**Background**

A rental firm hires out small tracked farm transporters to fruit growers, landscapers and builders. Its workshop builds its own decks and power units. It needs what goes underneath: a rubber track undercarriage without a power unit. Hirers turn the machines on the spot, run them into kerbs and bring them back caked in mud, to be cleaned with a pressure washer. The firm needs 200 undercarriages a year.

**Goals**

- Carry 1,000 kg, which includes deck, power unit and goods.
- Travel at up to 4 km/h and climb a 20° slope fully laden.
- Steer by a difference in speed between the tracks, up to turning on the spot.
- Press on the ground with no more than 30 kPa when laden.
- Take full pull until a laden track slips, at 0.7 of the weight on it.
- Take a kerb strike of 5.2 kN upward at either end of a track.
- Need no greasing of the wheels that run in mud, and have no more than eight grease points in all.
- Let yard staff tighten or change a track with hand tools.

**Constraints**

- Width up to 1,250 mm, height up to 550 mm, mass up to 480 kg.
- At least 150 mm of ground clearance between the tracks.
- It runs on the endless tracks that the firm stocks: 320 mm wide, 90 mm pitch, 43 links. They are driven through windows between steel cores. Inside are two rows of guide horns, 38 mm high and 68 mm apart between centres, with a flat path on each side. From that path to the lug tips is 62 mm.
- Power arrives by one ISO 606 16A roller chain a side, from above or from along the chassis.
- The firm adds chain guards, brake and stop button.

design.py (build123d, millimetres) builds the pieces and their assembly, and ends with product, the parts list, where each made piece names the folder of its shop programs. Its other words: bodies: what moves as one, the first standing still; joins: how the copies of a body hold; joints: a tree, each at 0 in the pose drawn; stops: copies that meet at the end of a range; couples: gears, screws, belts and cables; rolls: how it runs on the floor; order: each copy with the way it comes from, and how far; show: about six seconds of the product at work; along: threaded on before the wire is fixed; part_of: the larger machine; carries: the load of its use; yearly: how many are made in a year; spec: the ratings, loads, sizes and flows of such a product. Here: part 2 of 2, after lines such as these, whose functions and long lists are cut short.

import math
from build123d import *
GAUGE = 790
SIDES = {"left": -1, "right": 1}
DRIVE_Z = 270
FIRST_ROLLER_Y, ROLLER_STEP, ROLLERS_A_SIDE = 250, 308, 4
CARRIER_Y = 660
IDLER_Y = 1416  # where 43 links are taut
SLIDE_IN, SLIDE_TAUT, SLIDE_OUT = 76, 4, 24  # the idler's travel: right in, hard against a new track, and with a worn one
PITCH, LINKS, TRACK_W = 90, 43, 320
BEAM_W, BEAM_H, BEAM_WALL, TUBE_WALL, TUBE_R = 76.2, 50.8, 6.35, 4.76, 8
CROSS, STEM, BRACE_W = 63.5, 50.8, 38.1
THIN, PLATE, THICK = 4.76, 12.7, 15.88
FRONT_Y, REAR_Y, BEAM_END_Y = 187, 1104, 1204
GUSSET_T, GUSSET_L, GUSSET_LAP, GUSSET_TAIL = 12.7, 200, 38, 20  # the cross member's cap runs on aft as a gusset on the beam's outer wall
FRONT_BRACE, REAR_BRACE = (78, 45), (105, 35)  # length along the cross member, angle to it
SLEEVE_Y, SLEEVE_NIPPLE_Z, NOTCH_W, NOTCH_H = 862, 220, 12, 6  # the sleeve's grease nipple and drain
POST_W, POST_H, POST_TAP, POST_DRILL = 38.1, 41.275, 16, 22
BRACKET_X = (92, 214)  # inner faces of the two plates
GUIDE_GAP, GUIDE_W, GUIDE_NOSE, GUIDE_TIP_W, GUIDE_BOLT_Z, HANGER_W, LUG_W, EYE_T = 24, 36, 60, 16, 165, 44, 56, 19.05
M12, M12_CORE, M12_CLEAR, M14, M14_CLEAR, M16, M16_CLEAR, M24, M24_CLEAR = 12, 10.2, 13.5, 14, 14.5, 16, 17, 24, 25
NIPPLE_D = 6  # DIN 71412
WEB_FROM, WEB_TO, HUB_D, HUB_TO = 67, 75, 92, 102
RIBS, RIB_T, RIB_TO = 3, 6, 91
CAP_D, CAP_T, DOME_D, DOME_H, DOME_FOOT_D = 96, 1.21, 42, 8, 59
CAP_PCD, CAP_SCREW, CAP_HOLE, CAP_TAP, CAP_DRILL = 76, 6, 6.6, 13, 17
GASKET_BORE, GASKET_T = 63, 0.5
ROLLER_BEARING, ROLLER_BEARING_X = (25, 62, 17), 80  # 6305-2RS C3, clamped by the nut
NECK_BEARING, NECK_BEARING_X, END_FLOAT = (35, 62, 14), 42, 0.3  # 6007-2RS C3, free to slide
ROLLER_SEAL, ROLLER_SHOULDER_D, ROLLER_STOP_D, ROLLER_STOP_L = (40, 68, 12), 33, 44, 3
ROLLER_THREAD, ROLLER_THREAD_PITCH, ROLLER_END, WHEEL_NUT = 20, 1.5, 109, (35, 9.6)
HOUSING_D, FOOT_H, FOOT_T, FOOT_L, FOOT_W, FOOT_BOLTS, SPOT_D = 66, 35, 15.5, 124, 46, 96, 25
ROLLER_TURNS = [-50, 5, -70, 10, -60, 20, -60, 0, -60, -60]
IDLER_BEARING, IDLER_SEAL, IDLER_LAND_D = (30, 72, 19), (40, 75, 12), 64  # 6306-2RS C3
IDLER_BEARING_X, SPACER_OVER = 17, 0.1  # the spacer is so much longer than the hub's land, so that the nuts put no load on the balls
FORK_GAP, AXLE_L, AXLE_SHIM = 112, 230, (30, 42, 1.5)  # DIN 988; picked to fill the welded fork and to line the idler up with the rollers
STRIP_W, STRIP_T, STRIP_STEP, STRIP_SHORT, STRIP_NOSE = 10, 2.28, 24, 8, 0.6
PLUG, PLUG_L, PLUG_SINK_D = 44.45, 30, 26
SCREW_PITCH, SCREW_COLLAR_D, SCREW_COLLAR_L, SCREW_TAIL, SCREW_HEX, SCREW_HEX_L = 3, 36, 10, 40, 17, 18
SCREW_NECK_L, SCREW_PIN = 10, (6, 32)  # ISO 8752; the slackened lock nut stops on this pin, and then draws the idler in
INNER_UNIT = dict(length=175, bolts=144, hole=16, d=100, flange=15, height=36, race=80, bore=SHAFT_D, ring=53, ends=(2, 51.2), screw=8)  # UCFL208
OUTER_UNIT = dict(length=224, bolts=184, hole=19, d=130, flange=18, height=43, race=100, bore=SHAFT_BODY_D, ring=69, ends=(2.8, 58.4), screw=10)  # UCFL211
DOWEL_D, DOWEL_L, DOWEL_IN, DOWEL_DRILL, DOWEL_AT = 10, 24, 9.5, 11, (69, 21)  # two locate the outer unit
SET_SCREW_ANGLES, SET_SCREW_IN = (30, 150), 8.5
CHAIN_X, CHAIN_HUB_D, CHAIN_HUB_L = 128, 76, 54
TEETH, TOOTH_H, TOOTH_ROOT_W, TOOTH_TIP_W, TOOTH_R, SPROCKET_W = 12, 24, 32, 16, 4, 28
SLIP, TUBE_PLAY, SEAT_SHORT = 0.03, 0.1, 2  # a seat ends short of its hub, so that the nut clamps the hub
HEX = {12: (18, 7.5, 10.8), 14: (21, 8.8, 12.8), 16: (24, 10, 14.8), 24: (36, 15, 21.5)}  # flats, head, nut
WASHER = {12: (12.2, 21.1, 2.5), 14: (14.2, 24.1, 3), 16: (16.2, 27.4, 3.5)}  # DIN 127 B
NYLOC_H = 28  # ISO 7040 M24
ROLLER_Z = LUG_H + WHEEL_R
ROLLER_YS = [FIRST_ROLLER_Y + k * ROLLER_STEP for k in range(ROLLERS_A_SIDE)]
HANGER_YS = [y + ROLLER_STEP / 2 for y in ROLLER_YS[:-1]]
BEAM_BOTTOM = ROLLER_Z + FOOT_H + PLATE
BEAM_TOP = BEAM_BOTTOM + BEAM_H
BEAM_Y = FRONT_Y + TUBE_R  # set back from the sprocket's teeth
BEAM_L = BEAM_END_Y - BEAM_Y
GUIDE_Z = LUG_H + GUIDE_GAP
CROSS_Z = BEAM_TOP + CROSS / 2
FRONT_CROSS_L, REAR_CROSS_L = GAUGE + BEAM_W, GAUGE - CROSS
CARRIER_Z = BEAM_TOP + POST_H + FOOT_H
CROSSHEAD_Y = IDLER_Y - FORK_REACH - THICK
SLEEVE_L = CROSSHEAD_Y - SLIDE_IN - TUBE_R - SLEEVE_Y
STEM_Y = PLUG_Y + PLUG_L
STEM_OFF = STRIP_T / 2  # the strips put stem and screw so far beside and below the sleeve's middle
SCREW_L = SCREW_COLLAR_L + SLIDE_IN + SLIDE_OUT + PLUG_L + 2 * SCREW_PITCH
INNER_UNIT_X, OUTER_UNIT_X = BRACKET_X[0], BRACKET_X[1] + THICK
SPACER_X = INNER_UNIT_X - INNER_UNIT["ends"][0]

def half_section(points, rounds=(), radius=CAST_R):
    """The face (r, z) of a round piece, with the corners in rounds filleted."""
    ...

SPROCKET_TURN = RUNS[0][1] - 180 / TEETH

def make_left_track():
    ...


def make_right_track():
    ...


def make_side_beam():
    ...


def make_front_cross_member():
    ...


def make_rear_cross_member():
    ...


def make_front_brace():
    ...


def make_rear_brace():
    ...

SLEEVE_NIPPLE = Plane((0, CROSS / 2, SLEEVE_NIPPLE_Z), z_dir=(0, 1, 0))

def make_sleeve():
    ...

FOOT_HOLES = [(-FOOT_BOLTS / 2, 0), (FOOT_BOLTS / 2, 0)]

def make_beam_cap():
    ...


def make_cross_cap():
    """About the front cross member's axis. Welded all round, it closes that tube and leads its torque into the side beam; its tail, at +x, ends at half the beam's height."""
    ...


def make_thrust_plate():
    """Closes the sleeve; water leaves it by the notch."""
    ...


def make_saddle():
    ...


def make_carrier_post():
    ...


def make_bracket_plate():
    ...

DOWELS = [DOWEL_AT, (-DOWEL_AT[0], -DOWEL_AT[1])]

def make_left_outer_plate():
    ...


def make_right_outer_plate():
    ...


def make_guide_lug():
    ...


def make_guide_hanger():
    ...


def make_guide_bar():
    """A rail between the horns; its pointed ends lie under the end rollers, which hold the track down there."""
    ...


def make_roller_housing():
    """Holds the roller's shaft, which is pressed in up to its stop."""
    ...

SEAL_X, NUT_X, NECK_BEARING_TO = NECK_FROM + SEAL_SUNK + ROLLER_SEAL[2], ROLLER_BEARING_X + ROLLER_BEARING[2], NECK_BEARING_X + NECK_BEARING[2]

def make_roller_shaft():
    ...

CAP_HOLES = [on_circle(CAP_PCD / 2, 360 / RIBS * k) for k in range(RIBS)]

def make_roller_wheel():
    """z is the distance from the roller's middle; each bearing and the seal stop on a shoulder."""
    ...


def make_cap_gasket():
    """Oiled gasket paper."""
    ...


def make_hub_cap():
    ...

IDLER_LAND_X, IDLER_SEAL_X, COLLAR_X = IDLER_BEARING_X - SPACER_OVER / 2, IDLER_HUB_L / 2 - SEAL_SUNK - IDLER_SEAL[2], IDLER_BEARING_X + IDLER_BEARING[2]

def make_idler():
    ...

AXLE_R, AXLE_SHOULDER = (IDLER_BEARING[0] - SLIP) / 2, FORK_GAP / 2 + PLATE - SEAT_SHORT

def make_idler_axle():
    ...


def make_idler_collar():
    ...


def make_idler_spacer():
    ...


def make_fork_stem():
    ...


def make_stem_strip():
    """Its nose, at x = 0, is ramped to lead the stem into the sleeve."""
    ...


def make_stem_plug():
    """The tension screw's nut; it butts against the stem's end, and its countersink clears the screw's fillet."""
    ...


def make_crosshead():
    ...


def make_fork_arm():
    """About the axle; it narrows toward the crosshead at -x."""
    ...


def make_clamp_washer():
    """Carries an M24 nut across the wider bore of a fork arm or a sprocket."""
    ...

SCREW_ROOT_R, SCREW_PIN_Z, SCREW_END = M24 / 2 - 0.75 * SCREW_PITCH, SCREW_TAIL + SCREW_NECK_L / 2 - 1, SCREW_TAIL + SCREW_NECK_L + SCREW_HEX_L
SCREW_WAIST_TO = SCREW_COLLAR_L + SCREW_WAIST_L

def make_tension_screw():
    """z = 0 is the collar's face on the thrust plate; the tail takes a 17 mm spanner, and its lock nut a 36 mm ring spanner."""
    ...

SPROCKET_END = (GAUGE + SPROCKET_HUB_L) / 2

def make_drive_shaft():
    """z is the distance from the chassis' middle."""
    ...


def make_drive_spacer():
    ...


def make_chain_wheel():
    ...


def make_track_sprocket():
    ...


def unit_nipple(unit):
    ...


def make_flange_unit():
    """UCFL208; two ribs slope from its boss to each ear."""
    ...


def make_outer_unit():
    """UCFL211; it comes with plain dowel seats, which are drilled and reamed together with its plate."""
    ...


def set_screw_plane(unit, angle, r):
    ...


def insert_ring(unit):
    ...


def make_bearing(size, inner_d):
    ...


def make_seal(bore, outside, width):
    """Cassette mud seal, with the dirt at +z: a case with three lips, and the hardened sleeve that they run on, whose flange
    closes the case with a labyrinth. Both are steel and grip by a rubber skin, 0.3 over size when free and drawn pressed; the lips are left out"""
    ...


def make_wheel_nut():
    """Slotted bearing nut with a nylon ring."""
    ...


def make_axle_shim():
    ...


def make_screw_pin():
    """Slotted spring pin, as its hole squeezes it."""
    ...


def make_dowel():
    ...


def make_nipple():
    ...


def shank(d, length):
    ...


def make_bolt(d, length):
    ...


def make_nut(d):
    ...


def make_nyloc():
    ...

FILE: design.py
def make_washer(d):
    """A split spring washer is drawn as its bolt presses it, flat."""
    bore, outside, thickness = WASHER[d]
    with BuildPart() as part:
        Cylinder(outside / 2, thickness, align=(Align.CENTER, Align.CENTER, Align.MIN))
        Hole(bore / 2)
        Box(outside, 1, thickness, align=(Align.MIN, Align.CENTER, Align.MIN), mode=Mode.SUBTRACT)
    return part.part


def make_cap_screw():
    with BuildPart() as part:
        revolve(half_section([(0, 0), (6, 0), (6, 2), (3.7, 4.6), (0, 4.6)]), Axis.Z)
        revolve(shank(CAP_SCREW, 12), Axis.Z)
        with BuildSketch(Plane.XY.offset(4.6)):
            Rectangle(6.4, 1.2)
            Rectangle(1.2, 6.4)
        extrude(amount=-2.5, mode=Mode.SUBTRACT)
    return part.part


def make_set_screw(d):
    with BuildPart() as part:
        revolve(shank(d, d), Axis.Z)
        with BuildSketch():
            RegularPolygon(d / 4, 6, major_radius=False)
        extrude(amount=-0.49 * d, mode=Mode.SUBTRACT)
    return part.part


# ---------------------------------------------------------------- places

def at(origin, z_dir, x_dir):
    return Plane(origin, x_dir=x_dir, z_dir=z_dir).location


def across(x, y, z):
    """Its z along the chassis' x, its y up."""
    return at((x, y, z), (1, 0, 0), (0, 1, 0))


def along(x, y, z, way=1):
    """Its z along the chassis' y, its y up."""
    return at((x, y, z), (0, way, 0), (-way, 0, 0))


def brace_place(corner, leg, angle, out):
    """A brace in the corner of a cross member, whose face it leaves toward -y; out is the side of that corner."""
    start, end = Vector(corner[0] - out * leg, corner[1], CROSS_Z), Vector(corner[0], corner[1] - leg * math.tan(math.radians(angle)), CROSS_Z)
    way = (end - start).normalized()
    normal = Vector(out * way.Y, -out * way.X, 0)
    return at(start - normal * BRACE_W / 2, way, normal)


def bolt_places(unit, places):
    return [place * Pos(way * unit["bolts"] / 2, 0, 0) for place in places for way in (-1, 1)]


def set_screw_places(unit, inserts):
    return [place * set_screw_plane(unit, a, (unit["bore"] - SLIP) / 2 + unit["screw"]).location for place in inserts for a in SET_SCREW_ANGLES]


SIGNS = list(SIDES.values())
XS = [s * GAUGE / 2 for s in SIGNS]
ENDS = [Rot(0, 0, 0), Rot(180, 0, 0)]
HOUSINGS = [place for x in XS for place in [*(across(x, y, ROLLER_Z) for y in ROLLER_YS), across(x, CARRIER_Y, CARRIER_Z) * Rot(0, 0, 180)]]
ROLLERS = [across(*h.position) * Rot(0, 0, 90 + turn) for h, turn in zip(HOUSINGS, ROLLER_TURNS)]
ROLLER_ENDS = [r * e for r in ROLLERS for e in ENDS]
FOOT_SEATS = [h * Pos(x, FOOT_H - FOOT_T, 0) * Rot(90, 0, 0) for h in HOUSINGS for x, _ in FOOT_HOLES]
HANGERS = [at((x, y, GUIDE_BOLT_Z), (s, 0, 0), (0, s, 0)) for s, x in zip(SIGNS, XS) for y in HANGER_YS]
IDLERS = [across(x, IDLER_Y, CROSS_Z) for x in XS]
IDLER_ENDS = [i * e for i in IDLERS for e in ENDS]
SLEEVES = [along(x, SLEEVE_Y, CROSS_Z) for x in XS]
SCREWS = [place * Pos(-STEM_OFF, -STEM_OFF, 0) for place in SLEEVES]
STEMS = [place * Pos(0, 0, STEM_Y - SLEEVE_Y) for place in SCREWS]
STRIPS = [place * Rot(0, 0, turn) * at((STEM / 2, way * STRIP_STEP / 2, STRIP_SHORT), (1, 0, 0), (0, 0, 1)) for place in STEMS for turn in (0, 90) for way in (-1, 1)]
AXES = [at((0, 0, DRIVE_Z), (s, 0, 0), (0, 1, 0)) for s in SIGNS]
DRIVES = [a * Rot(0, 0, s * SPROCKET_TURN) for a, s in zip(AXES, SIGNS)]
CLAMP_SEATS = [e * Pos(0, 0, FORK_GAP / 2 + PLATE) for e in IDLER_ENDS] + [d * Pos(0, 0, SPROCKET_END) for d in DRIVES]
INNER_UNITS = [at((s * INNER_UNIT_X, 0, DRIVE_Z), (-s, 0, 0), (0, -s, 0)) for s in SIGNS]
OUTER_UNITS = [at((s * OUTER_UNIT_X, 0, DRIVE_Z), (s, 0, 0), (0, s, 0)) for s in SIGNS]
INNER_INSERTS, OUTER_INSERTS = [d * Pos(0, 0, INNER_UNIT_X) * Rot(180, 0, 0) for d in DRIVES], [d * Pos(0, 0, OUTER_UNIT_X) for d in DRIVES]
INNER_HOLES, OUTER_HOLES = bolt_places(INNER_UNIT, INNER_UNITS), bolt_places(OUTER_UNIT, OUTER_UNITS)
INNER_SCREWS, OUTER_SCREWS = set_screw_places(INNER_UNIT, INNER_INSERTS), set_screw_places(OUTER_UNIT, OUTER_INSERTS)
NIPPLES = [place * seat.location for places, seat in ((INNER_UNITS, unit_nipple(INNER_UNIT)), (OUTER_UNITS, unit_nipple(OUTER_UNIT)), (SLEEVES, SLEEVE_NIPPLE)) for place in places]

if __name__ == "__main__":
    side_beam, sleeve, saddle, post = make_side_beam(), make_sleeve(), make_saddle(), make_carrier_post()
    beam_cap, cross_cap, thrust_plate, bracket = make_beam_cap(), make_cross_cap(), make_thrust_plate(), make_bracket_plate()
    front_brace, rear_brace, guide_lug, guide_hanger, guide_bar = make_front_brace(), make_rear_brace(), make_guide_lug(), make_guide_hanger(), make_guide_bar()
    housing, roller_shaft, wheel, gasket, hub_cap = make_roller_housing(), make_roller_shaft(), make_roller_wheel(), make_cap_gasket(), make_hub_cap()
    stem, strip, plug, crosshead, arm, clamp_washer = make_fork_stem(), make_stem_strip(), make_stem_plug(), make_crosshead(), make_fork_arm(), make_clamp_washer()
    idler, axle, idler_collar, idler_spacer, tension_screw = make_idler(), make_idler_axle(), make_idler_collar(), make_idler_spacer(), make_tension_screw()
    drive_shaft, drive_spacer, chain_wheel, sprocket = make_drive_shaft(), make_drive_spacer(), make_chain_wheel(), make_track_sprocket()
    inner_unit, inner_insert, inner_screw = make_flange_unit(), insert_ring(INNER_UNIT), make_set_screw(INNER_UNIT["screw"])
    outer_unit, outer_insert, outer_screw = make_outer_unit(), insert_ring(OUTER_UNIT), make_set_screw(OUTER_UNIT["screw"])
    roller_inner, roller_outer = make_bearing(ROLLER_BEARING, 36.6)
    neck_inner, neck_outer = make_bearing(NECK_BEARING, 43.8)
    idler_inner, idler_outer = make_bearing(IDLER_BEARING, 44)
    roller_seal, roller_sleeve = make_seal(*ROLLER_SEAL)
    idler_seal, idler_sleeve = make_seal(*IDLER_SEAL)
    nipple, cap_screw, wheel_nut, shim, screw_pin, dowel = make_nipple(), make_cap_screw(), make_wheel_nut(), make_axle_shim(), make_screw_pin(), make_dowel()
    foot_bolt, guide_bolt, unit_bolt, outer_bolt, nyloc = make_bolt(M12, 30), make_bolt(M12, 55), make_bolt(M14, 55), make_bolt(M16, 60), make_nyloc()
    nut, washer = {d: make_nut(d) for d in HEX}, {d: make_washer(d) for d in WASHER}
    assembly = Compound(children=[
        *[along(x, BEAM_Y + BEAM_L / 2, BEAM_TOP - BEAM_H / 2, -1) * side_beam for x in XS],  # Side beam
        across(0, FRONT_Y + CROSS / 2, CROSS_Z) * make_front_cross_member(),  # Front cross member-1
        across(0, REAR_Y + CROSS / 2, CROSS_Z) * make_rear_cross_member(),  # Rear cross member-1
        *[brace_place((s * BRACKET_X[0], FRONT_Y), *FRONT_BRACE, s) * front_brace for s in SIGNS],  # Front brace
        *[brace_place((s * REAR_CROSS_L / 2, REAR_Y), *REAR_BRACE, s) * rear_brace for s in SIGNS],  # Rear brace
        *[along(x, y, BEAM_TOP - BEAM_H / 2, way) * beam_cap for x in XS for y, way in ((BEAM_Y, -1), (BEAM_END_Y, 1))],  # Beam cap
        *[across(s * (FRONT_CROSS_L + GUSSET_T) / 2 - GUSSET_T / 2, FRONT_Y + CROSS / 2, CROSS_Z) * cross_cap for s in SIGNS],  # Cross cap
        *[place * sleeve for place in SLEEVES],  # Sleeve
        *[along(x, SLEEVE_Y, CROSS_Z, -1) * thrust_plate for x in XS],  # Thrust plate
        *[Pos(x, y, BEAM_BOTTOM - PLATE) * Rot(0, 0, 90) * saddle for x in XS for y in ROLLER_YS],  # Saddle
        *[Pos(x, CARRIER_Y, BEAM_TOP + POST_H) * Rot(0, 0, 90) * post for x in XS],  # Carrier post
        *[across(s * (BRACKET_X[0] + THICK / 2) - THICK / 2, 0, DRIVE_Z) * bracket for s in SIGNS],  # Bracket plate
        across(-BRACKET_X[1], 0, DRIVE_Z) * make_left_outer_plate(),  # Left outer plate-1
        across(BRACKET_X[1], 0, DRIVE_Z) * make_right_outer_plate(),  # Right outer plate-1
        *[h * Pos(0, 0, -1.5 * EYE_T) * guide_lug for h in HANGERS],  # Guide lug
        *[Pos(x, HANGER_YS[1], GUIDE_Z) * Rot(0, 0, 90) * guide_bar for x in XS],  # Guide bar
        *[h * Pos(0, 0, -EYE_T / 2) * Rot(0, 0, 180) * guide_hanger for h in HANGERS],  # Guide hanger
        *[h * Pos(0, 0, EYE_T / 2) * guide_bolt for h in HANGERS],  # Guide bolt
        *[h * Rot(180, 0, 0) * Pos(0, 0, 1.5 * EYE_T) * washer[M12] for h in HANGERS],  # Guide washer
        *[h * Rot(180, 0, 0) * Pos(0, 0, 1.5 * EYE_T + WASHER[M12][2]) * nut[M12] for h in HANGERS],  # Guide nut
        *[h * housing for h in HOUSINGS],  # Roller housing
        *[f * washer[M12] for f in FOOT_SEATS],  # Foot washer
        *[f * Pos(0, 0, WASHER[M12][2]) * foot_bolt for f in FOOT_SEATS],  # Foot bolt
        *[h * roller_shaft for h in HOUSINGS],  # Roller shaft
        *[e * Pos(0, 0, ROLLER_BEARING_X) * roller_outer for e in ROLLER_ENDS],  # Roller bearing outer
        *[e * Pos(0, 0, ROLLER_BEARING_X) * roller_inner for e in ROLLER_ENDS],  # Roller bearing inner
        *[e * Pos(0, 0, NECK_BEARING_X) * neck_outer for e in ROLLER_ENDS],  # Neck bearing outer
        *[e * Pos(0, 0, NECK_BEARING_X) * neck_inner for e in ROLLER_ENDS],  # Neck bearing inner
        *[e * Pos(0, 0, SEAL_X) * Rot(180, 0, 0) * roller_seal for e in ROLLER_ENDS],  # Roller seal
        *[e * Pos(0, 0, SEAL_X) * Rot(180, 0, 0) * roller_sleeve for e in ROLLER_ENDS],  # Roller seal sleeve
        *[e * wheel for e in ROLLER_ENDS],  # Roller wheel
        *[e * Pos(0, 0, NUT_X) * wheel_nut for e in ROLLER_ENDS],  # Wheel nut
        *[e * Pos(0, 0, HUB_TO) * gasket for e in ROLLER_ENDS],  # Cap gasket
        *[e * Pos(0, 0, HUB_TO + GASKET_T) * hub_cap for e in ROLLER_ENDS],  # Hub cap
        *[e * Pos(x, y, HUB_TO + GASKET_T + CAP_T) * cap_screw for e in ROLLER_ENDS for x, y in CAP_HOLES],  # Cap screw
        *[n * nipple for n in NIPPLES],  # Grease nipple
        *[place * stem for place in STEMS],  # Fork stem
        *[place * strip for place in STRIPS],  # Stem strip
        *[place * Pos(0, 0, -PLUG_L) * plug for place in STEMS],  # Stem plug
        *[along(x, CROSSHEAD_Y, CROSS_Z) * crosshead for x in XS],  # Crosshead
        *[e * Pos(0, 0, FORK_GAP / 2) * arm for e in IDLER_ENDS],  # Fork arm
        *[seat * clamp_washer for seat in CLAMP_SEATS],  # Clamp washer
        *[i * axle for i in IDLERS],  # Idler axle
        *[seat * Pos(0, 0, PLATE) * nyloc for seat in CLAMP_SEATS],  # Clamp nut
        *[i * idler_spacer for i in IDLERS],  # Idler spacer
        *[e * Pos(0, 0, COLLAR_X) * idler_collar for e in IDLER_ENDS],  # Idler collar
        *[e * Pos(0, 0, FORK_GAP / 2 - AXLE_SHIM[2]) * shim for e in IDLER_ENDS],  # Axle shim
        *[e * Pos(0, 0, IDLER_BEARING_X) * idler_inner for e in IDLER_ENDS],  # Idler bearing inner
        *[e * Pos(0, 0, IDLER_LAND_X) * idler_outer for e in IDLER_ENDS],  # Idler bearing outer
        *[e * Pos(0, 0, IDLER_SEAL_X) * idler_seal for e in IDLER_ENDS],  # Idler seal
        *[e * Pos(0, 0, IDLER_SEAL_X) * idler_sleeve for e in IDLER_ENDS],  # Idler seal sleeve
        *[i * idler for i in IDLERS],  # Idler
        *[place * tension_screw for place in SCREWS],  # Tension screw
        *[place * Pos(0, 0, -PLATE) * Rot(180, 0, 0) * nut[M24] for place in SCREWS],  # Lock nut
        *[place * Pos(0, 0, -SCREW_PIN_Z) * Rot(90, 0, 0) * screw_pin for place in SCREWS],  # Screw pin
        *[u * inner_unit for u in INNER_UNITS],  # Flange unit
        *[i * inner_insert for i in INNER_INSERTS],  # Flange insert
        *[s * inner_screw for s in INNER_SCREWS],  # Set screw
        *[h * Pos(0, 0, -THICK) * Rot(180, 0, 0) * unit_bolt for h in INNER_HOLES],  # Unit bolt
        *[h * Pos(0, 0, INNER_UNIT["flange"]) * washer[M14] for h in INNER_HOLES],  # Unit washer
        *[h * Pos(0, 0, INNER_UNIT["flange"] + WASHER[M14][2]) * nut[M14] for h in INNER_HOLES],  # Unit nut
        *[u * outer_unit for u in OUTER_UNITS],  # Outer unit
        *[i * outer_insert for i in OUTER_INSERTS],  # Outer insert
        *[s * outer_screw for s in OUTER_SCREWS],  # Outer set screw
        *[u * Pos(x, y, -DOWEL_IN) * dowel for u in OUTER_UNITS for x, y in DOWELS],  # Dowel
        *[h * Pos(0, 0, -THICK) * Rot(180, 0, 0) * outer_bolt for h in OUTER_HOLES],  # Outer bolt
        *[h * Pos(0, 0, OUTER_UNIT["flange"]) * washer[M16] for h in OUTER_HOLES],  # Outer washer
        *[h * Pos(0, 0, OUTER_UNIT["flange"] + WASHER[M16][2]) * nut[M16] for h in OUTER_HOLES],  # Outer nut
        *[d * drive_shaft for d in DRIVES],  # Drive shaft
        *[d * Pos(0, 0, SPACER_X) * drive_spacer for d in DRIVES],  # Drive spacer
        *[d * Pos(0, 0, CHAIN_X) * chain_wheel for d in DRIVES],  # Chain wheel
        *[d * Pos(0, 0, GAUGE / 2) * sprocket for d in DRIVES],  # Track sprocket
        Pos(XS[0], 0, 0) * make_left_track(),  # Left track-1
        Pos(XS[1], 0, 0) * make_right_track(),  # Right track-1
    ])


def copies(name, group=0, size=1):
    """The names of a piece's copies in one of several like groups."""
    return [f"{name}-{group * size + k + 1}" for k in range(size)]


def one(name, k):
    return f"{name}-{k + 1}"


def put(names, way, travel):
    return {"put": names if isinstance(names, list) else [names], "from": [round(v, 4) for v in way], "travel": travel}


def way_of(place, local=(0, 0, 1)):
    return tuple((place * Pos(*local)).position - place.position)


def made(name, material, finish, **more):
    return {name: {"folder": name.lower().replace(" ", "_"), "material": material, "finish": finish, **more}}


def bought(name, what, finish="zinc steel", **more):
    return {name: {"bought": what, "finish": finish, **more}}


def thread(male, d, pitch, start, end):
    return {"male": male, "d": d, "pitch": pitch, "from": list(start), "to": list(end)}


def unit_parts(housing, insert, what, unit, grams):
    nipple, pitch = unit_nipple(unit), {8: 1.25, 10: 1.5}[unit["screw"]]
    tapped = [thread(False, unit["screw"], pitch, *(set_screw_plane(unit, a, unit[d] / 2).origin for d in ("ring", "bore"))) for a in SET_SCREW_ANGLES]
    return (bought(housing, what, BLACK, material="cast iron", grams=grams[0], threads=[thread(False, NIPPLE_D, 1, nipple.origin, nipple.offset(-8).origin)])
            | bought(insert, what, "blackened steel", material="bearing steel 100Cr6", grams=grams[1], threads=tapped))


def bearing_parts(name, what, grams):
    return {k: v for part, g in zip(("inner", "outer"), grams) for k, v in bought(f"{name} {part}", f"sealed ball bearing {what}", "steel", material="bearing steel 100Cr6", grams=g).items()}


def seal_parts(name, size, grams):
    what = "cassette mud seal {} x {} x {}, three NBR lips on its own hardened sleeve".format(*size)
    return bought(name, what, "black rubber", material="steel DC01", grams=grams[0]) | bought(f"{name} sleeve", what, "steel", material="stainless steel 420", grams=grams[1])


BLACK, MILD, FRAME_STEEL, RUBBER = "#17181b paint", "mild steel S235", "structural steel S355", "#2b2d31 rubber"
UP, DOWN, FORE, AFT = (0, 0, 1), (0, 0, -1), (0, -1, 0), (0, 1, 0)
PER_SIDE = ROLLERS_A_SIDE + 1
ROLLER_NAMES = [f"{side} {name}" for side in SIDES for name in [*(f"roller {k + 1}" for k in range(ROLLERS_A_SIDE)), "carrier"]]
PAYLOAD_N, PRELOAD_N, KERB_N = 9810, 3000, 5200
PULL_N, PEAK_NM = 4900, 840  # of one track as it slips, at 0.7 of the laden weight on it; on the sprocket's 172 mm radius
CHAIN_N, SIDE_N = 10350, 7000  # the chain's pull at that torque; the laden weight on one side, which one roller takes on a crest
TRAVEL = TEETH * PITCH  # of a track, in one turn of its drive shaft

pieces = {}
for name in ("Side beam", "Front cross member", "Rear cross member", "Front brace", "Rear brace", "Beam cap", "Cross cap", "Sleeve", "Thrust plate", "Saddle",
             "Carrier post", "Bracket plate", "Left outer plate", "Right outer plate", "Guide lug", "Guide hanger", "Fork stem", "Stem strip", "Crosshead", "Fork arm", "Clamp washer"):
    pieces |= made(name, FRAME_STEEL, BLACK)
for entry in (
    made("Stem plug", FRAME_STEEL, BLACK, threads=[thread(False, M24, SCREW_PITCH, (0, 0, 0), (0, 0, PLUG_L))]),
    made("Guide bar", "wear steel 450 HB", BLACK),
    made("Roller housing", "ductile iron", BLACK),
    made("Roller shaft", "alloy steel 42CrMo4", "blackened steel"),
    made("Roller wheel", "ductile iron", BLACK),  # it runs on the track's rubber, so its tread stays soft
    made("Cap gasket", "card", "card"),
    made("Hub cap", "steel DC01", "zinc steel"),
    made("Idler", "alloy steel 42CrMo4", BLACK),
    made("Idler axle", "steel C45", "zinc steel", threads=[thread(True, M24, SCREW_PITCH, (0, 0, way * (AXLE_SHOULDER + 5)), (0, 0, way * AXLE_L / 2)) for way in (1, -1)]),
    made("Idler collar", "steel C45", "zinc steel"),
    made("Idler spacer", "steel C45", "zinc steel"),
    made("Tension screw", "alloy steel 42CrMo4", "zinc steel", threads=[thread(True, M24, SCREW_PITCH, (0, 0, SCREW_WAIST_TO), (0, 0, SCREW_L)), thread(True, M24, SCREW_PITCH, (0, 0, -5), (0, 0, -SCREW_TAIL))]),
    made("Drive shaft", "alloy steel 42CrMo4", "blackened steel"),
    made("Drive spacer", MILD, BLACK),
    made("Chain wheel", "steel C45", "blackened steel"),
    made("Track sprocket", "alloy steel 42CrMo4", BLACK),
    *(bought(f"{side.title()} track", "rubber track 320 x 90 x 43, endless, with steel cores and cords", RUBBER, material="rubber NR", grams=70000) for side in SIDES),
    unit_parts("Flange unit", "Flange insert", "UCFL208 flange bearing unit", INNER_UNIT, (1550, 350)),
    unit_parts("Outer unit", "Outer insert", "UCFL211 flange bearing unit with dowel seats", OUTER_UNIT, (2700, 600)),
    bearing_parts("Roller bearing", "6305-2RS C3, 25 x 62 x 17", (75, 155)),
    bearing_parts("Neck bearing", "6007-2RS C3, 35 x 62 x 14", (60, 100)),
    bearing_parts("Idler bearing", "6306-2RS C3, 30 x 72 x 19", (110, 240)),
    seal_parts("Roller seal", ROLLER_SEAL, (45, 35)),
    seal_parts("Idler seal", IDLER_SEAL, (55, 45)),
    bought("Axle shim", "shim ring DIN 988 30 x 42 x 1.5", "steel", material="steel DC01", grams=8),
    bought("Screw pin", "spring pin ISO 8752 6 x 32", "blackened steel", material="spring steel", grams=4),
    bought("Wheel nut", "self-locking bearing nut GUA 20 x 1.5", material="steel C45", grams=42, threads=[thread(False, ROLLER_THREAD, ROLLER_THREAD_PITCH, (0, 0, 0), (0, 0, WHEEL_NUT[1]))]),
    bought("Grease nipple", "grease nipple DIN 71412 A M6", material="free-cutting steel 11SMnPb30", grams=3, threads=[thread(True, NIPPLE_D, 1, (0, 0, 0), (0, 0, -6))]),
    *(bought(name, "spring washer DIN 127 B 12", material="spring steel", grams=4) for name in ("Foot washer", "Guide washer")),
    bought("Unit washer", "spring washer DIN 127 B 14", "blackened steel", material="spring steel", grams=6),
    bought("Outer washer", "spring washer DIN 127 B 16", "blackened steel", material="spring steel", grams=9),
    bought("Clamp nut", "nylon-insert nut ISO 7040 M24", "blackened steel", material="steel C45", grams=127, threads=[thread(False, M24, SCREW_PITCH, (0, 0, 0), (0, 0, NYLOC_H))]),
    bought("Foot bolt", "ISO4017 M12x30"), bought("Guide bolt", "ISO4017 M12x55"), bought("Guide nut", "ISO4032 M12"), bought("Lock nut", "ISO4032 M24"),
    bought("Cap screw", "ISO7045 M6x12", "blackened steel"), bought("Dowel", "ISO2338 10x24", "steel"),
    bought("Unit bolt", "ISO4017 M14x55", "blackened steel"), bought("Unit nut", "ISO4032 M14", "blackened steel"),
    bought("Outer bolt", "ISO4017 M16x60", "blackened steel"), bought("Outer nut", "ISO4032 M16", "blackened steel"),
    bought("Set screw", "ISO4026 M8x8", "blackened steel"), bought("Outer set screw", "ISO4026 M10x10", "blackened steel"),
):
    pieces |= entry

bodies, joins, joints, stops, couples, order = {"frame": []}, [], [], [], [], []

# The frame is MIG welded in a jig, then blasted and painted.
order.append({"put": copies("Side beam", 0, 2)})
OUTER_PLATES = [f"{side.title()} outer plate-1" for side in SIDES]
for i, s in enumerate(SIGNS):
    beam = one("Side beam", i)
    under = copies("Saddle", i, ROLLERS_A_SIDE) + copies("Guide lug", i, len(HANGER_YS))
    front_cap, rear_cap = copies("Beam cap", i, 2)
    joins += [[name, beam, "weld"] for name in under + [front_cap, rear_cap, one("Carrier post", i), one("Sleeve", i), "Front cross member-1", one("Cross cap", i)]]
    joins += [[one("Thrust plate", i), one("Sleeve", i), "weld"], ["Rear cross member-1", one("Sleeve", i), "weld"],
              [one("Rear brace", i), one("Sleeve", i), "weld"], [one("Rear brace", i), "Rear cross member-1", "weld"], [one("Front brace", i), one("Bracket plate", i), "weld"]]
    joins += [[name, "Front cross member-1", "weld"] for name in [one("Cross cap", i), one("Front brace", i), one("Bracket plate", i), OUTER_PLATES[i]]]
    order += [put(front_cap, FORE, 40), put(rear_cap, AFT, 40), put(under, DOWN, 80), put([one("Carrier post", i), one("Sleeve", i)], UP, 80), put(one("Thrust plate", i), FORE, 40)]
order += [put(["Front cross member-1", "Rear cross member-1"], UP, 100), put(copies("Bracket plate", 0, 2) + OUTER_PLATES, FORE, 100),
          put(copies("Front brace", 0, 2) + copies("Rear brace", 0, 2), UP, 80), *(put(one("Cross cap", i), (s, 0, 0), 40) for i, s in enumerate(SIGNS))]

# Rollers: each wheel takes its bearings and seal, is packed with grease, and slides onto the shaft. The cap screws take threadlocker.
for i, roller in enumerate(ROLLER_NAMES):
    side, down = roller.split()[0], way_of(HOUSINGS[i], (0, -1, 0))
    housing_copy, shaft_copy = one("Roller housing", i), one("Roller shaft", i)
    joins.append([shaft_copy, housing_copy, "press"])
    steps = [{"put": [housing_copy]}, put(shaft_copy, way_of(HOUSINGS[i]), 140)]
    for k in (2 * i, 2 * i + 1):
        out, wheel_copy = way_of(ROLLER_ENDS[k]), one("Roller wheel", k)
        name, inward = f"{roller} {'outer' if out[0] * SIDES[side] > 0 else 'inner'}", way_of(ROLLER_ENDS[k], DOWN)
        pressed = [one(piece, k) for piece in ("Roller bearing outer", "Neck bearing outer", "Roller seal")]
        bodies[name] = [wheel_copy, *pressed, one("Cap gasket", k), one("Hub cap", k), *copies("Cap screw", k, RIBS)]
        joins += [[part, wheel_copy, "press"] for part in pressed] + [[one("Roller seal sleeve", k), shaft_copy, "press"]]
        joints.append({"name": name, "type": "hinge", "on": "frame", "moves": name, "at": list((ROLLER_ENDS[k] * Pos(0, 0, WEB_FROM)).position), "axis": [1, 0, 0]})
        couples.append({"follows": name, "drive": f"{side} drive", "between": [wheel_copy, one("Track sprocket", i // PER_SIDE)], "belt": f"{side.title()} track-1"})
        wheel_steps = [{"put": [wheel_copy]}, put([pressed[0], one("Roller bearing inner", k)], out, 30),
                       put([pressed[1], one("Neck bearing inner", k)], inward, 40), put([pressed[2], one("Roller seal sleeve", k)], inward, 20)]
        steps += [{"group": name, "steps": wheel_steps}, put(f"@{name}", out, 90), *(put(one(piece, k), out, 20) for piece in ("Wheel nut", "Cap gasket", "Hub cap")),
                  put(copies("Cap screw", k, RIBS), out, 20)]
    order += [{"group": roller, "steps": steps}, put(f"@{roller}", down, 140), put(copies("Foot washer", i, 2), down, 60), put(copies("Foot bolt", i, 2), down, 60)]

for i, (side, s) in enumerate(SIDES.items()):
    out, inward, x = (s, 0, 0), (-s, 0, 0), XS[i]
    hangers = len(HANGER_YS)
    joins += [[name, one("Guide bar", i), "weld"] for name in copies("Guide hanger", i, hangers)]
    order += [{"group": f"{side} guide", "steps": [{"put": [one("Guide bar", i)]}, put(copies("Guide hanger", i, hangers), UP, 30)]}, put(f"@{side} guide", DOWN, 120),
              put(copies("Guide bolt", i, hangers), out, 60), put(copies("Guide washer", i, hangers), inward, 30), put(copies("Guide nut", i, hangers), inward, 30)]

    # The idler, sealed for life, goes into its fork with 3 of play; the shims fill that, and the clamp nuts draw the arms onto the inner rings.
    # The stem slides greased in its sleeve; the screw's collar pushes on the thrust plate, and the lock nut clamps that plate.
    wheel_copy, stem_copy, head, screw, lock, pin = (one(piece, i) for piece in ("Idler", "Fork stem", "Crosshead", "Tension screw", "Lock nut", "Screw pin"))
    ends, strips = [(2 * i + e, way_of(IDLER_ENDS[2 * i + e])) for e in (0, 1)], copies("Stem strip", i, 4)
    bodies[f"{side} fork"] = [stem_copy, head, *strips, one("Stem plug", i), one("Idler axle", i), one("Idler spacer", i),
                              *(c for piece in ("Fork arm", "Clamp washer", "Clamp nut", "Axle shim", "Idler collar", "Idler seal sleeve", "Idler bearing inner") for c in copies(piece, i, 2))]
    bodies[f"{side} idler"] = [wheel_copy, *(c for piece in ("Idler bearing outer", "Idler seal") for c in copies(piece, i, 2))]
    bodies[f"{side} screw"], bodies[f"{side} lock nut"] = [screw, pin], [lock]
    joins += [[name, stem_copy, "weld"] for name in (one("Stem plug", i), head, *strips)] + [[pin, screw, "press"]]
    idler_steps = [{"put": [wheel_copy]}, put(one("Idler spacer", i), out, 80)]
    fork_steps = [{"put": [stem_copy]}, put(one("Stem plug", i), FORE, 30), put(head, AFT, 30), put(copies("Fork arm", i, 2), AFT, 30),
                  *(put(name, way_of(STRIPS[4 * i + n]), 20) for n, name in enumerate(strips))]
    for k, way in ends:
        joins += [[one("Fork arm", k), head, "weld"], [one("Idler bearing outer", k), wheel_copy, "press"],
                  [one("Idler seal", k), wheel_copy, "press"], [one("Idler collar", k), one("Idler seal sleeve", k), "press"]]
        idler_steps += [put([one("Idler bearing inner", k), one("Idler bearing outer", k)], way, 45), put([one("Idler seal", k), one("Idler seal sleeve", k)], way, 30), put(one("Idler collar", k), way, 30)]
    fork_steps += [{"group": f"{side} idler", "steps": idler_steps}, put(f"@{side} idler", AFT, 180), put(copies("Axle shim", i, 2), UP, 70), put(one("Idler axle", i), out, 200),
                   *(put(one(piece, k), way, 55) for piece in ("Clamp washer", "Clamp nut") for k, way in ends), put(screw, FORE, 70)]
    order += [{"group": f"{side} fork", "steps": fork_steps}, put(f"@{side} fork", AFT, 430), put(lock, FORE, 60), put(pin, UP, 40)]
    turns, screw_at = 360 / SCREW_PITCH, SCREWS[i].position
    slackened = round((SCREW_PIN_Z - SCREW_PIN[0] / 2 - PLATE - HEX[M24][2]) * turns)
    # The range ends at a new track; a worn one lets the idler go on to SLIDE_OUT, with the plug still full of thread
    joints += [{"name": f"{side} tension", "type": "slide", "on": "frame", "moves": f"{side} fork", "at": [x, SLEEVE_Y + SLEEVE_L, CROSS_Z], "axis": [0, 1, 0], "range": [-SLIDE_IN, SLIDE_TAUT]},
               {"name": f"{side} idler", "type": "hinge", "on": f"{side} fork", "moves": f"{side} idler", "at": [x, IDLER_Y, CROSS_Z], "axis": [1, 0, 0]},
               {"name": f"{side} screw", "type": "hinge", "on": "frame", "moves": f"{side} screw", "at": list(screw_at), "axis": [0, -1, 0],
                "range": [-SLIDE_IN * turns, SLIDE_TAUT * turns], "after": {f"{side} lock nut": 120}, "holds_by": [lock, one("Thrust plate", i)]},
               {"name": f"{side} lock nut", "type": "screw", "on": f"{side} screw", "moves": f"{side} lock nut", "at": list(screw_at - (0, PLATE, 0)), "axis": [0, -1, 0],
                "pitch": SCREW_PITCH, "range": [0, slackened]}]
    stops += [{"joint": f"{side} tension", "at": -SLIDE_IN, "between": [one("Stem plug", i), screw]},
              {"joint": f"{side} tension", "at": SLIDE_TAUT, "between": [wheel_copy, f"{side.title()} track-1"]},
              {"joint": f"{side} lock nut", "at": slackened, "between": [lock, pin]}]
    couples += [{"follows": f"{side} tension", "drive": f"{side} screw", "ratio": 1 / turns, "between": [one("Stem plug", i), screw]},
                {"follows": f"{side} idler", "drive": f"{side} drive", "between": [wheel_copy, one("Track sprocket", i)], "belt": f"{side.title()} track-1"}]

    # Drive: the buyer's chain pulls the chain wheel; the splined shaft takes the torque to the track sprocket.
    # The units sit on bare steel. The inner one is shifted in its holes to square the shaft, and pushed up to the spacer.
    # With all nuts tight, each dowel hole is drilled and reamed through the outer unit into its plate, to a depth stop. The over-size reamer
    # then eases the unit's flange alone, so that the iron takes no press and the unit can come off; the chips are blown out and the dowel is driven in.
    clamp = [one(piece, len(IDLER_ENDS) + i) for piece in ("Clamp washer", "Clamp nut")]
    bodies[f"{side} drive"] = [*(one(piece, i) for piece in ("Drive shaft", "Drive spacer", "Chain wheel", "Track sprocket", "Flange insert", "Outer insert")), *clamp,
                               *copies("Set screw", i, 2), *copies("Outer set screw", i, 2)]
    joints.append({"name": f"{side} drive", "type": "hinge", "on": "frame", "moves": f"{side} drive", "at": [s * CHAIN_X, 0, DRIVE_Z], "axis": [1, 0, 0]})
    joins += [[name, OUTER_PLATES[i], "press"] for name in copies("Dowel", i, 2)]
    order += [put(copies("Unit bolt", i, 2), out, 60), put(copies("Outer bolt", i, 2), inward, 65),
              put(one("Chain wheel", i), UP, 200), put(one("Drive shaft", i), out, 420), put(one("Drive spacer", i), inward, 105)]
    for unit, insert, washers, nuts, screws, seats, nipple, way, travel in (
            ("Outer unit", "Outer insert", "Outer washer", "Outer nut", "Outer set screw", OUTER_SCREWS, len(SIDES) + i, out, 260),
            ("Flange unit", "Flange insert", "Unit washer", "Unit nut", "Set screw", INNER_SCREWS, i, inward, 60)):
        order += [put([one(unit, i), one(insert, i)], way, travel), put(copies(washers, i, 2), way, 30), put(copies(nuts, i, 2), way, 30),
                  *(put(one(screws, n), way_of(seats[n]), 15) for n in (2 * i, 2 * i + 1)), put(one("Grease nipple", nipple), way_of(NIPPLES[nipple]), 15)]
    order += [put(copies("Dowel", i, 2), out, 30), put(one("Grease nipple", 2 * len(SIDES) + i), UP, 15),
              put(one("Track sprocket", i), out, 135), *(put(name, out, 55) for name in clamp)]

# Each endless track is hung on its sprocket and levered over the drawn-in idler
order += [{"put": [f"{side.title()} track-1"], "in_place": "wound"} for side in SIDES]

# The chassis is sold without motors, brakes, sensors or supply, so it has no drives and no cables.
# The buyer's transmission holds it on a slope, and the buyer's guards cover chains and chain wheels.
product = {
    "name": "Rubber track undercarriage",
    "yearly": 200,
    "part_of": "tracked farm transporter",
    "pieces": pieces,
    "bodies": bodies,
    "joins": joins,
    "joints": joints,
    "stops": stops,
    "couples": couples,
    "rolls": {"along": [0, -1, 0], "wheels": []},
    "order": order,
    "carries": [{"on": ["Front cross member-1", "Rear cross member-1"], "newtons": PAYLOAD_N}],
    "show": [{"move": {"left drive": 360, "right drive": 360, "roll": TRAVEL}, "seconds": 2, "steady": True},
             {"move": {"left drive": 540, "right drive": 180}, "seconds": 1, "steady": True},
             {"move": {"left drive": 360, "right drive": 360}, "seconds": 1, "steady": True},
             {"move": {"left drive": 0, "right drive": 0, "roll": 0}, "seconds": 2, "steady": True}],
    "spec": {"size": [1820, 1110, 483], "grams": 440000,
             "loads": [load for i, side in enumerate(SIDES) for load in (
                 {"joint": f"{side} drive", "newton_metres": PEAK_NM},
                 {"on": one("Track sprocket", i), "newtons": PULL_N + PRELOAD_N, "way": list(AFT)},
                 {"on": one("Track sprocket", i), "newtons": KERB_N, "way": list(UP)},
                 {"on": one("Chain wheel", i), "newtons": CHAIN_N, "way": list(AFT)},
                 {"on": one("Roller wheel", 2 * (i * PER_SIDE + 1)), "newtons": SIDE_N, "way": list(UP)},
                 {"on": one("Guide bar", i), "newtons": PULL_N, "way": [SIDES[side], 0, 0]},
                 {"on": one("Idler", i), "newtons": 2 * PULL_N + PRELOAD_N, "way": list(FORE)},
                 {"on": one("Idler", i), "newtons": KERB_N, "way": list(UP)})]},
}
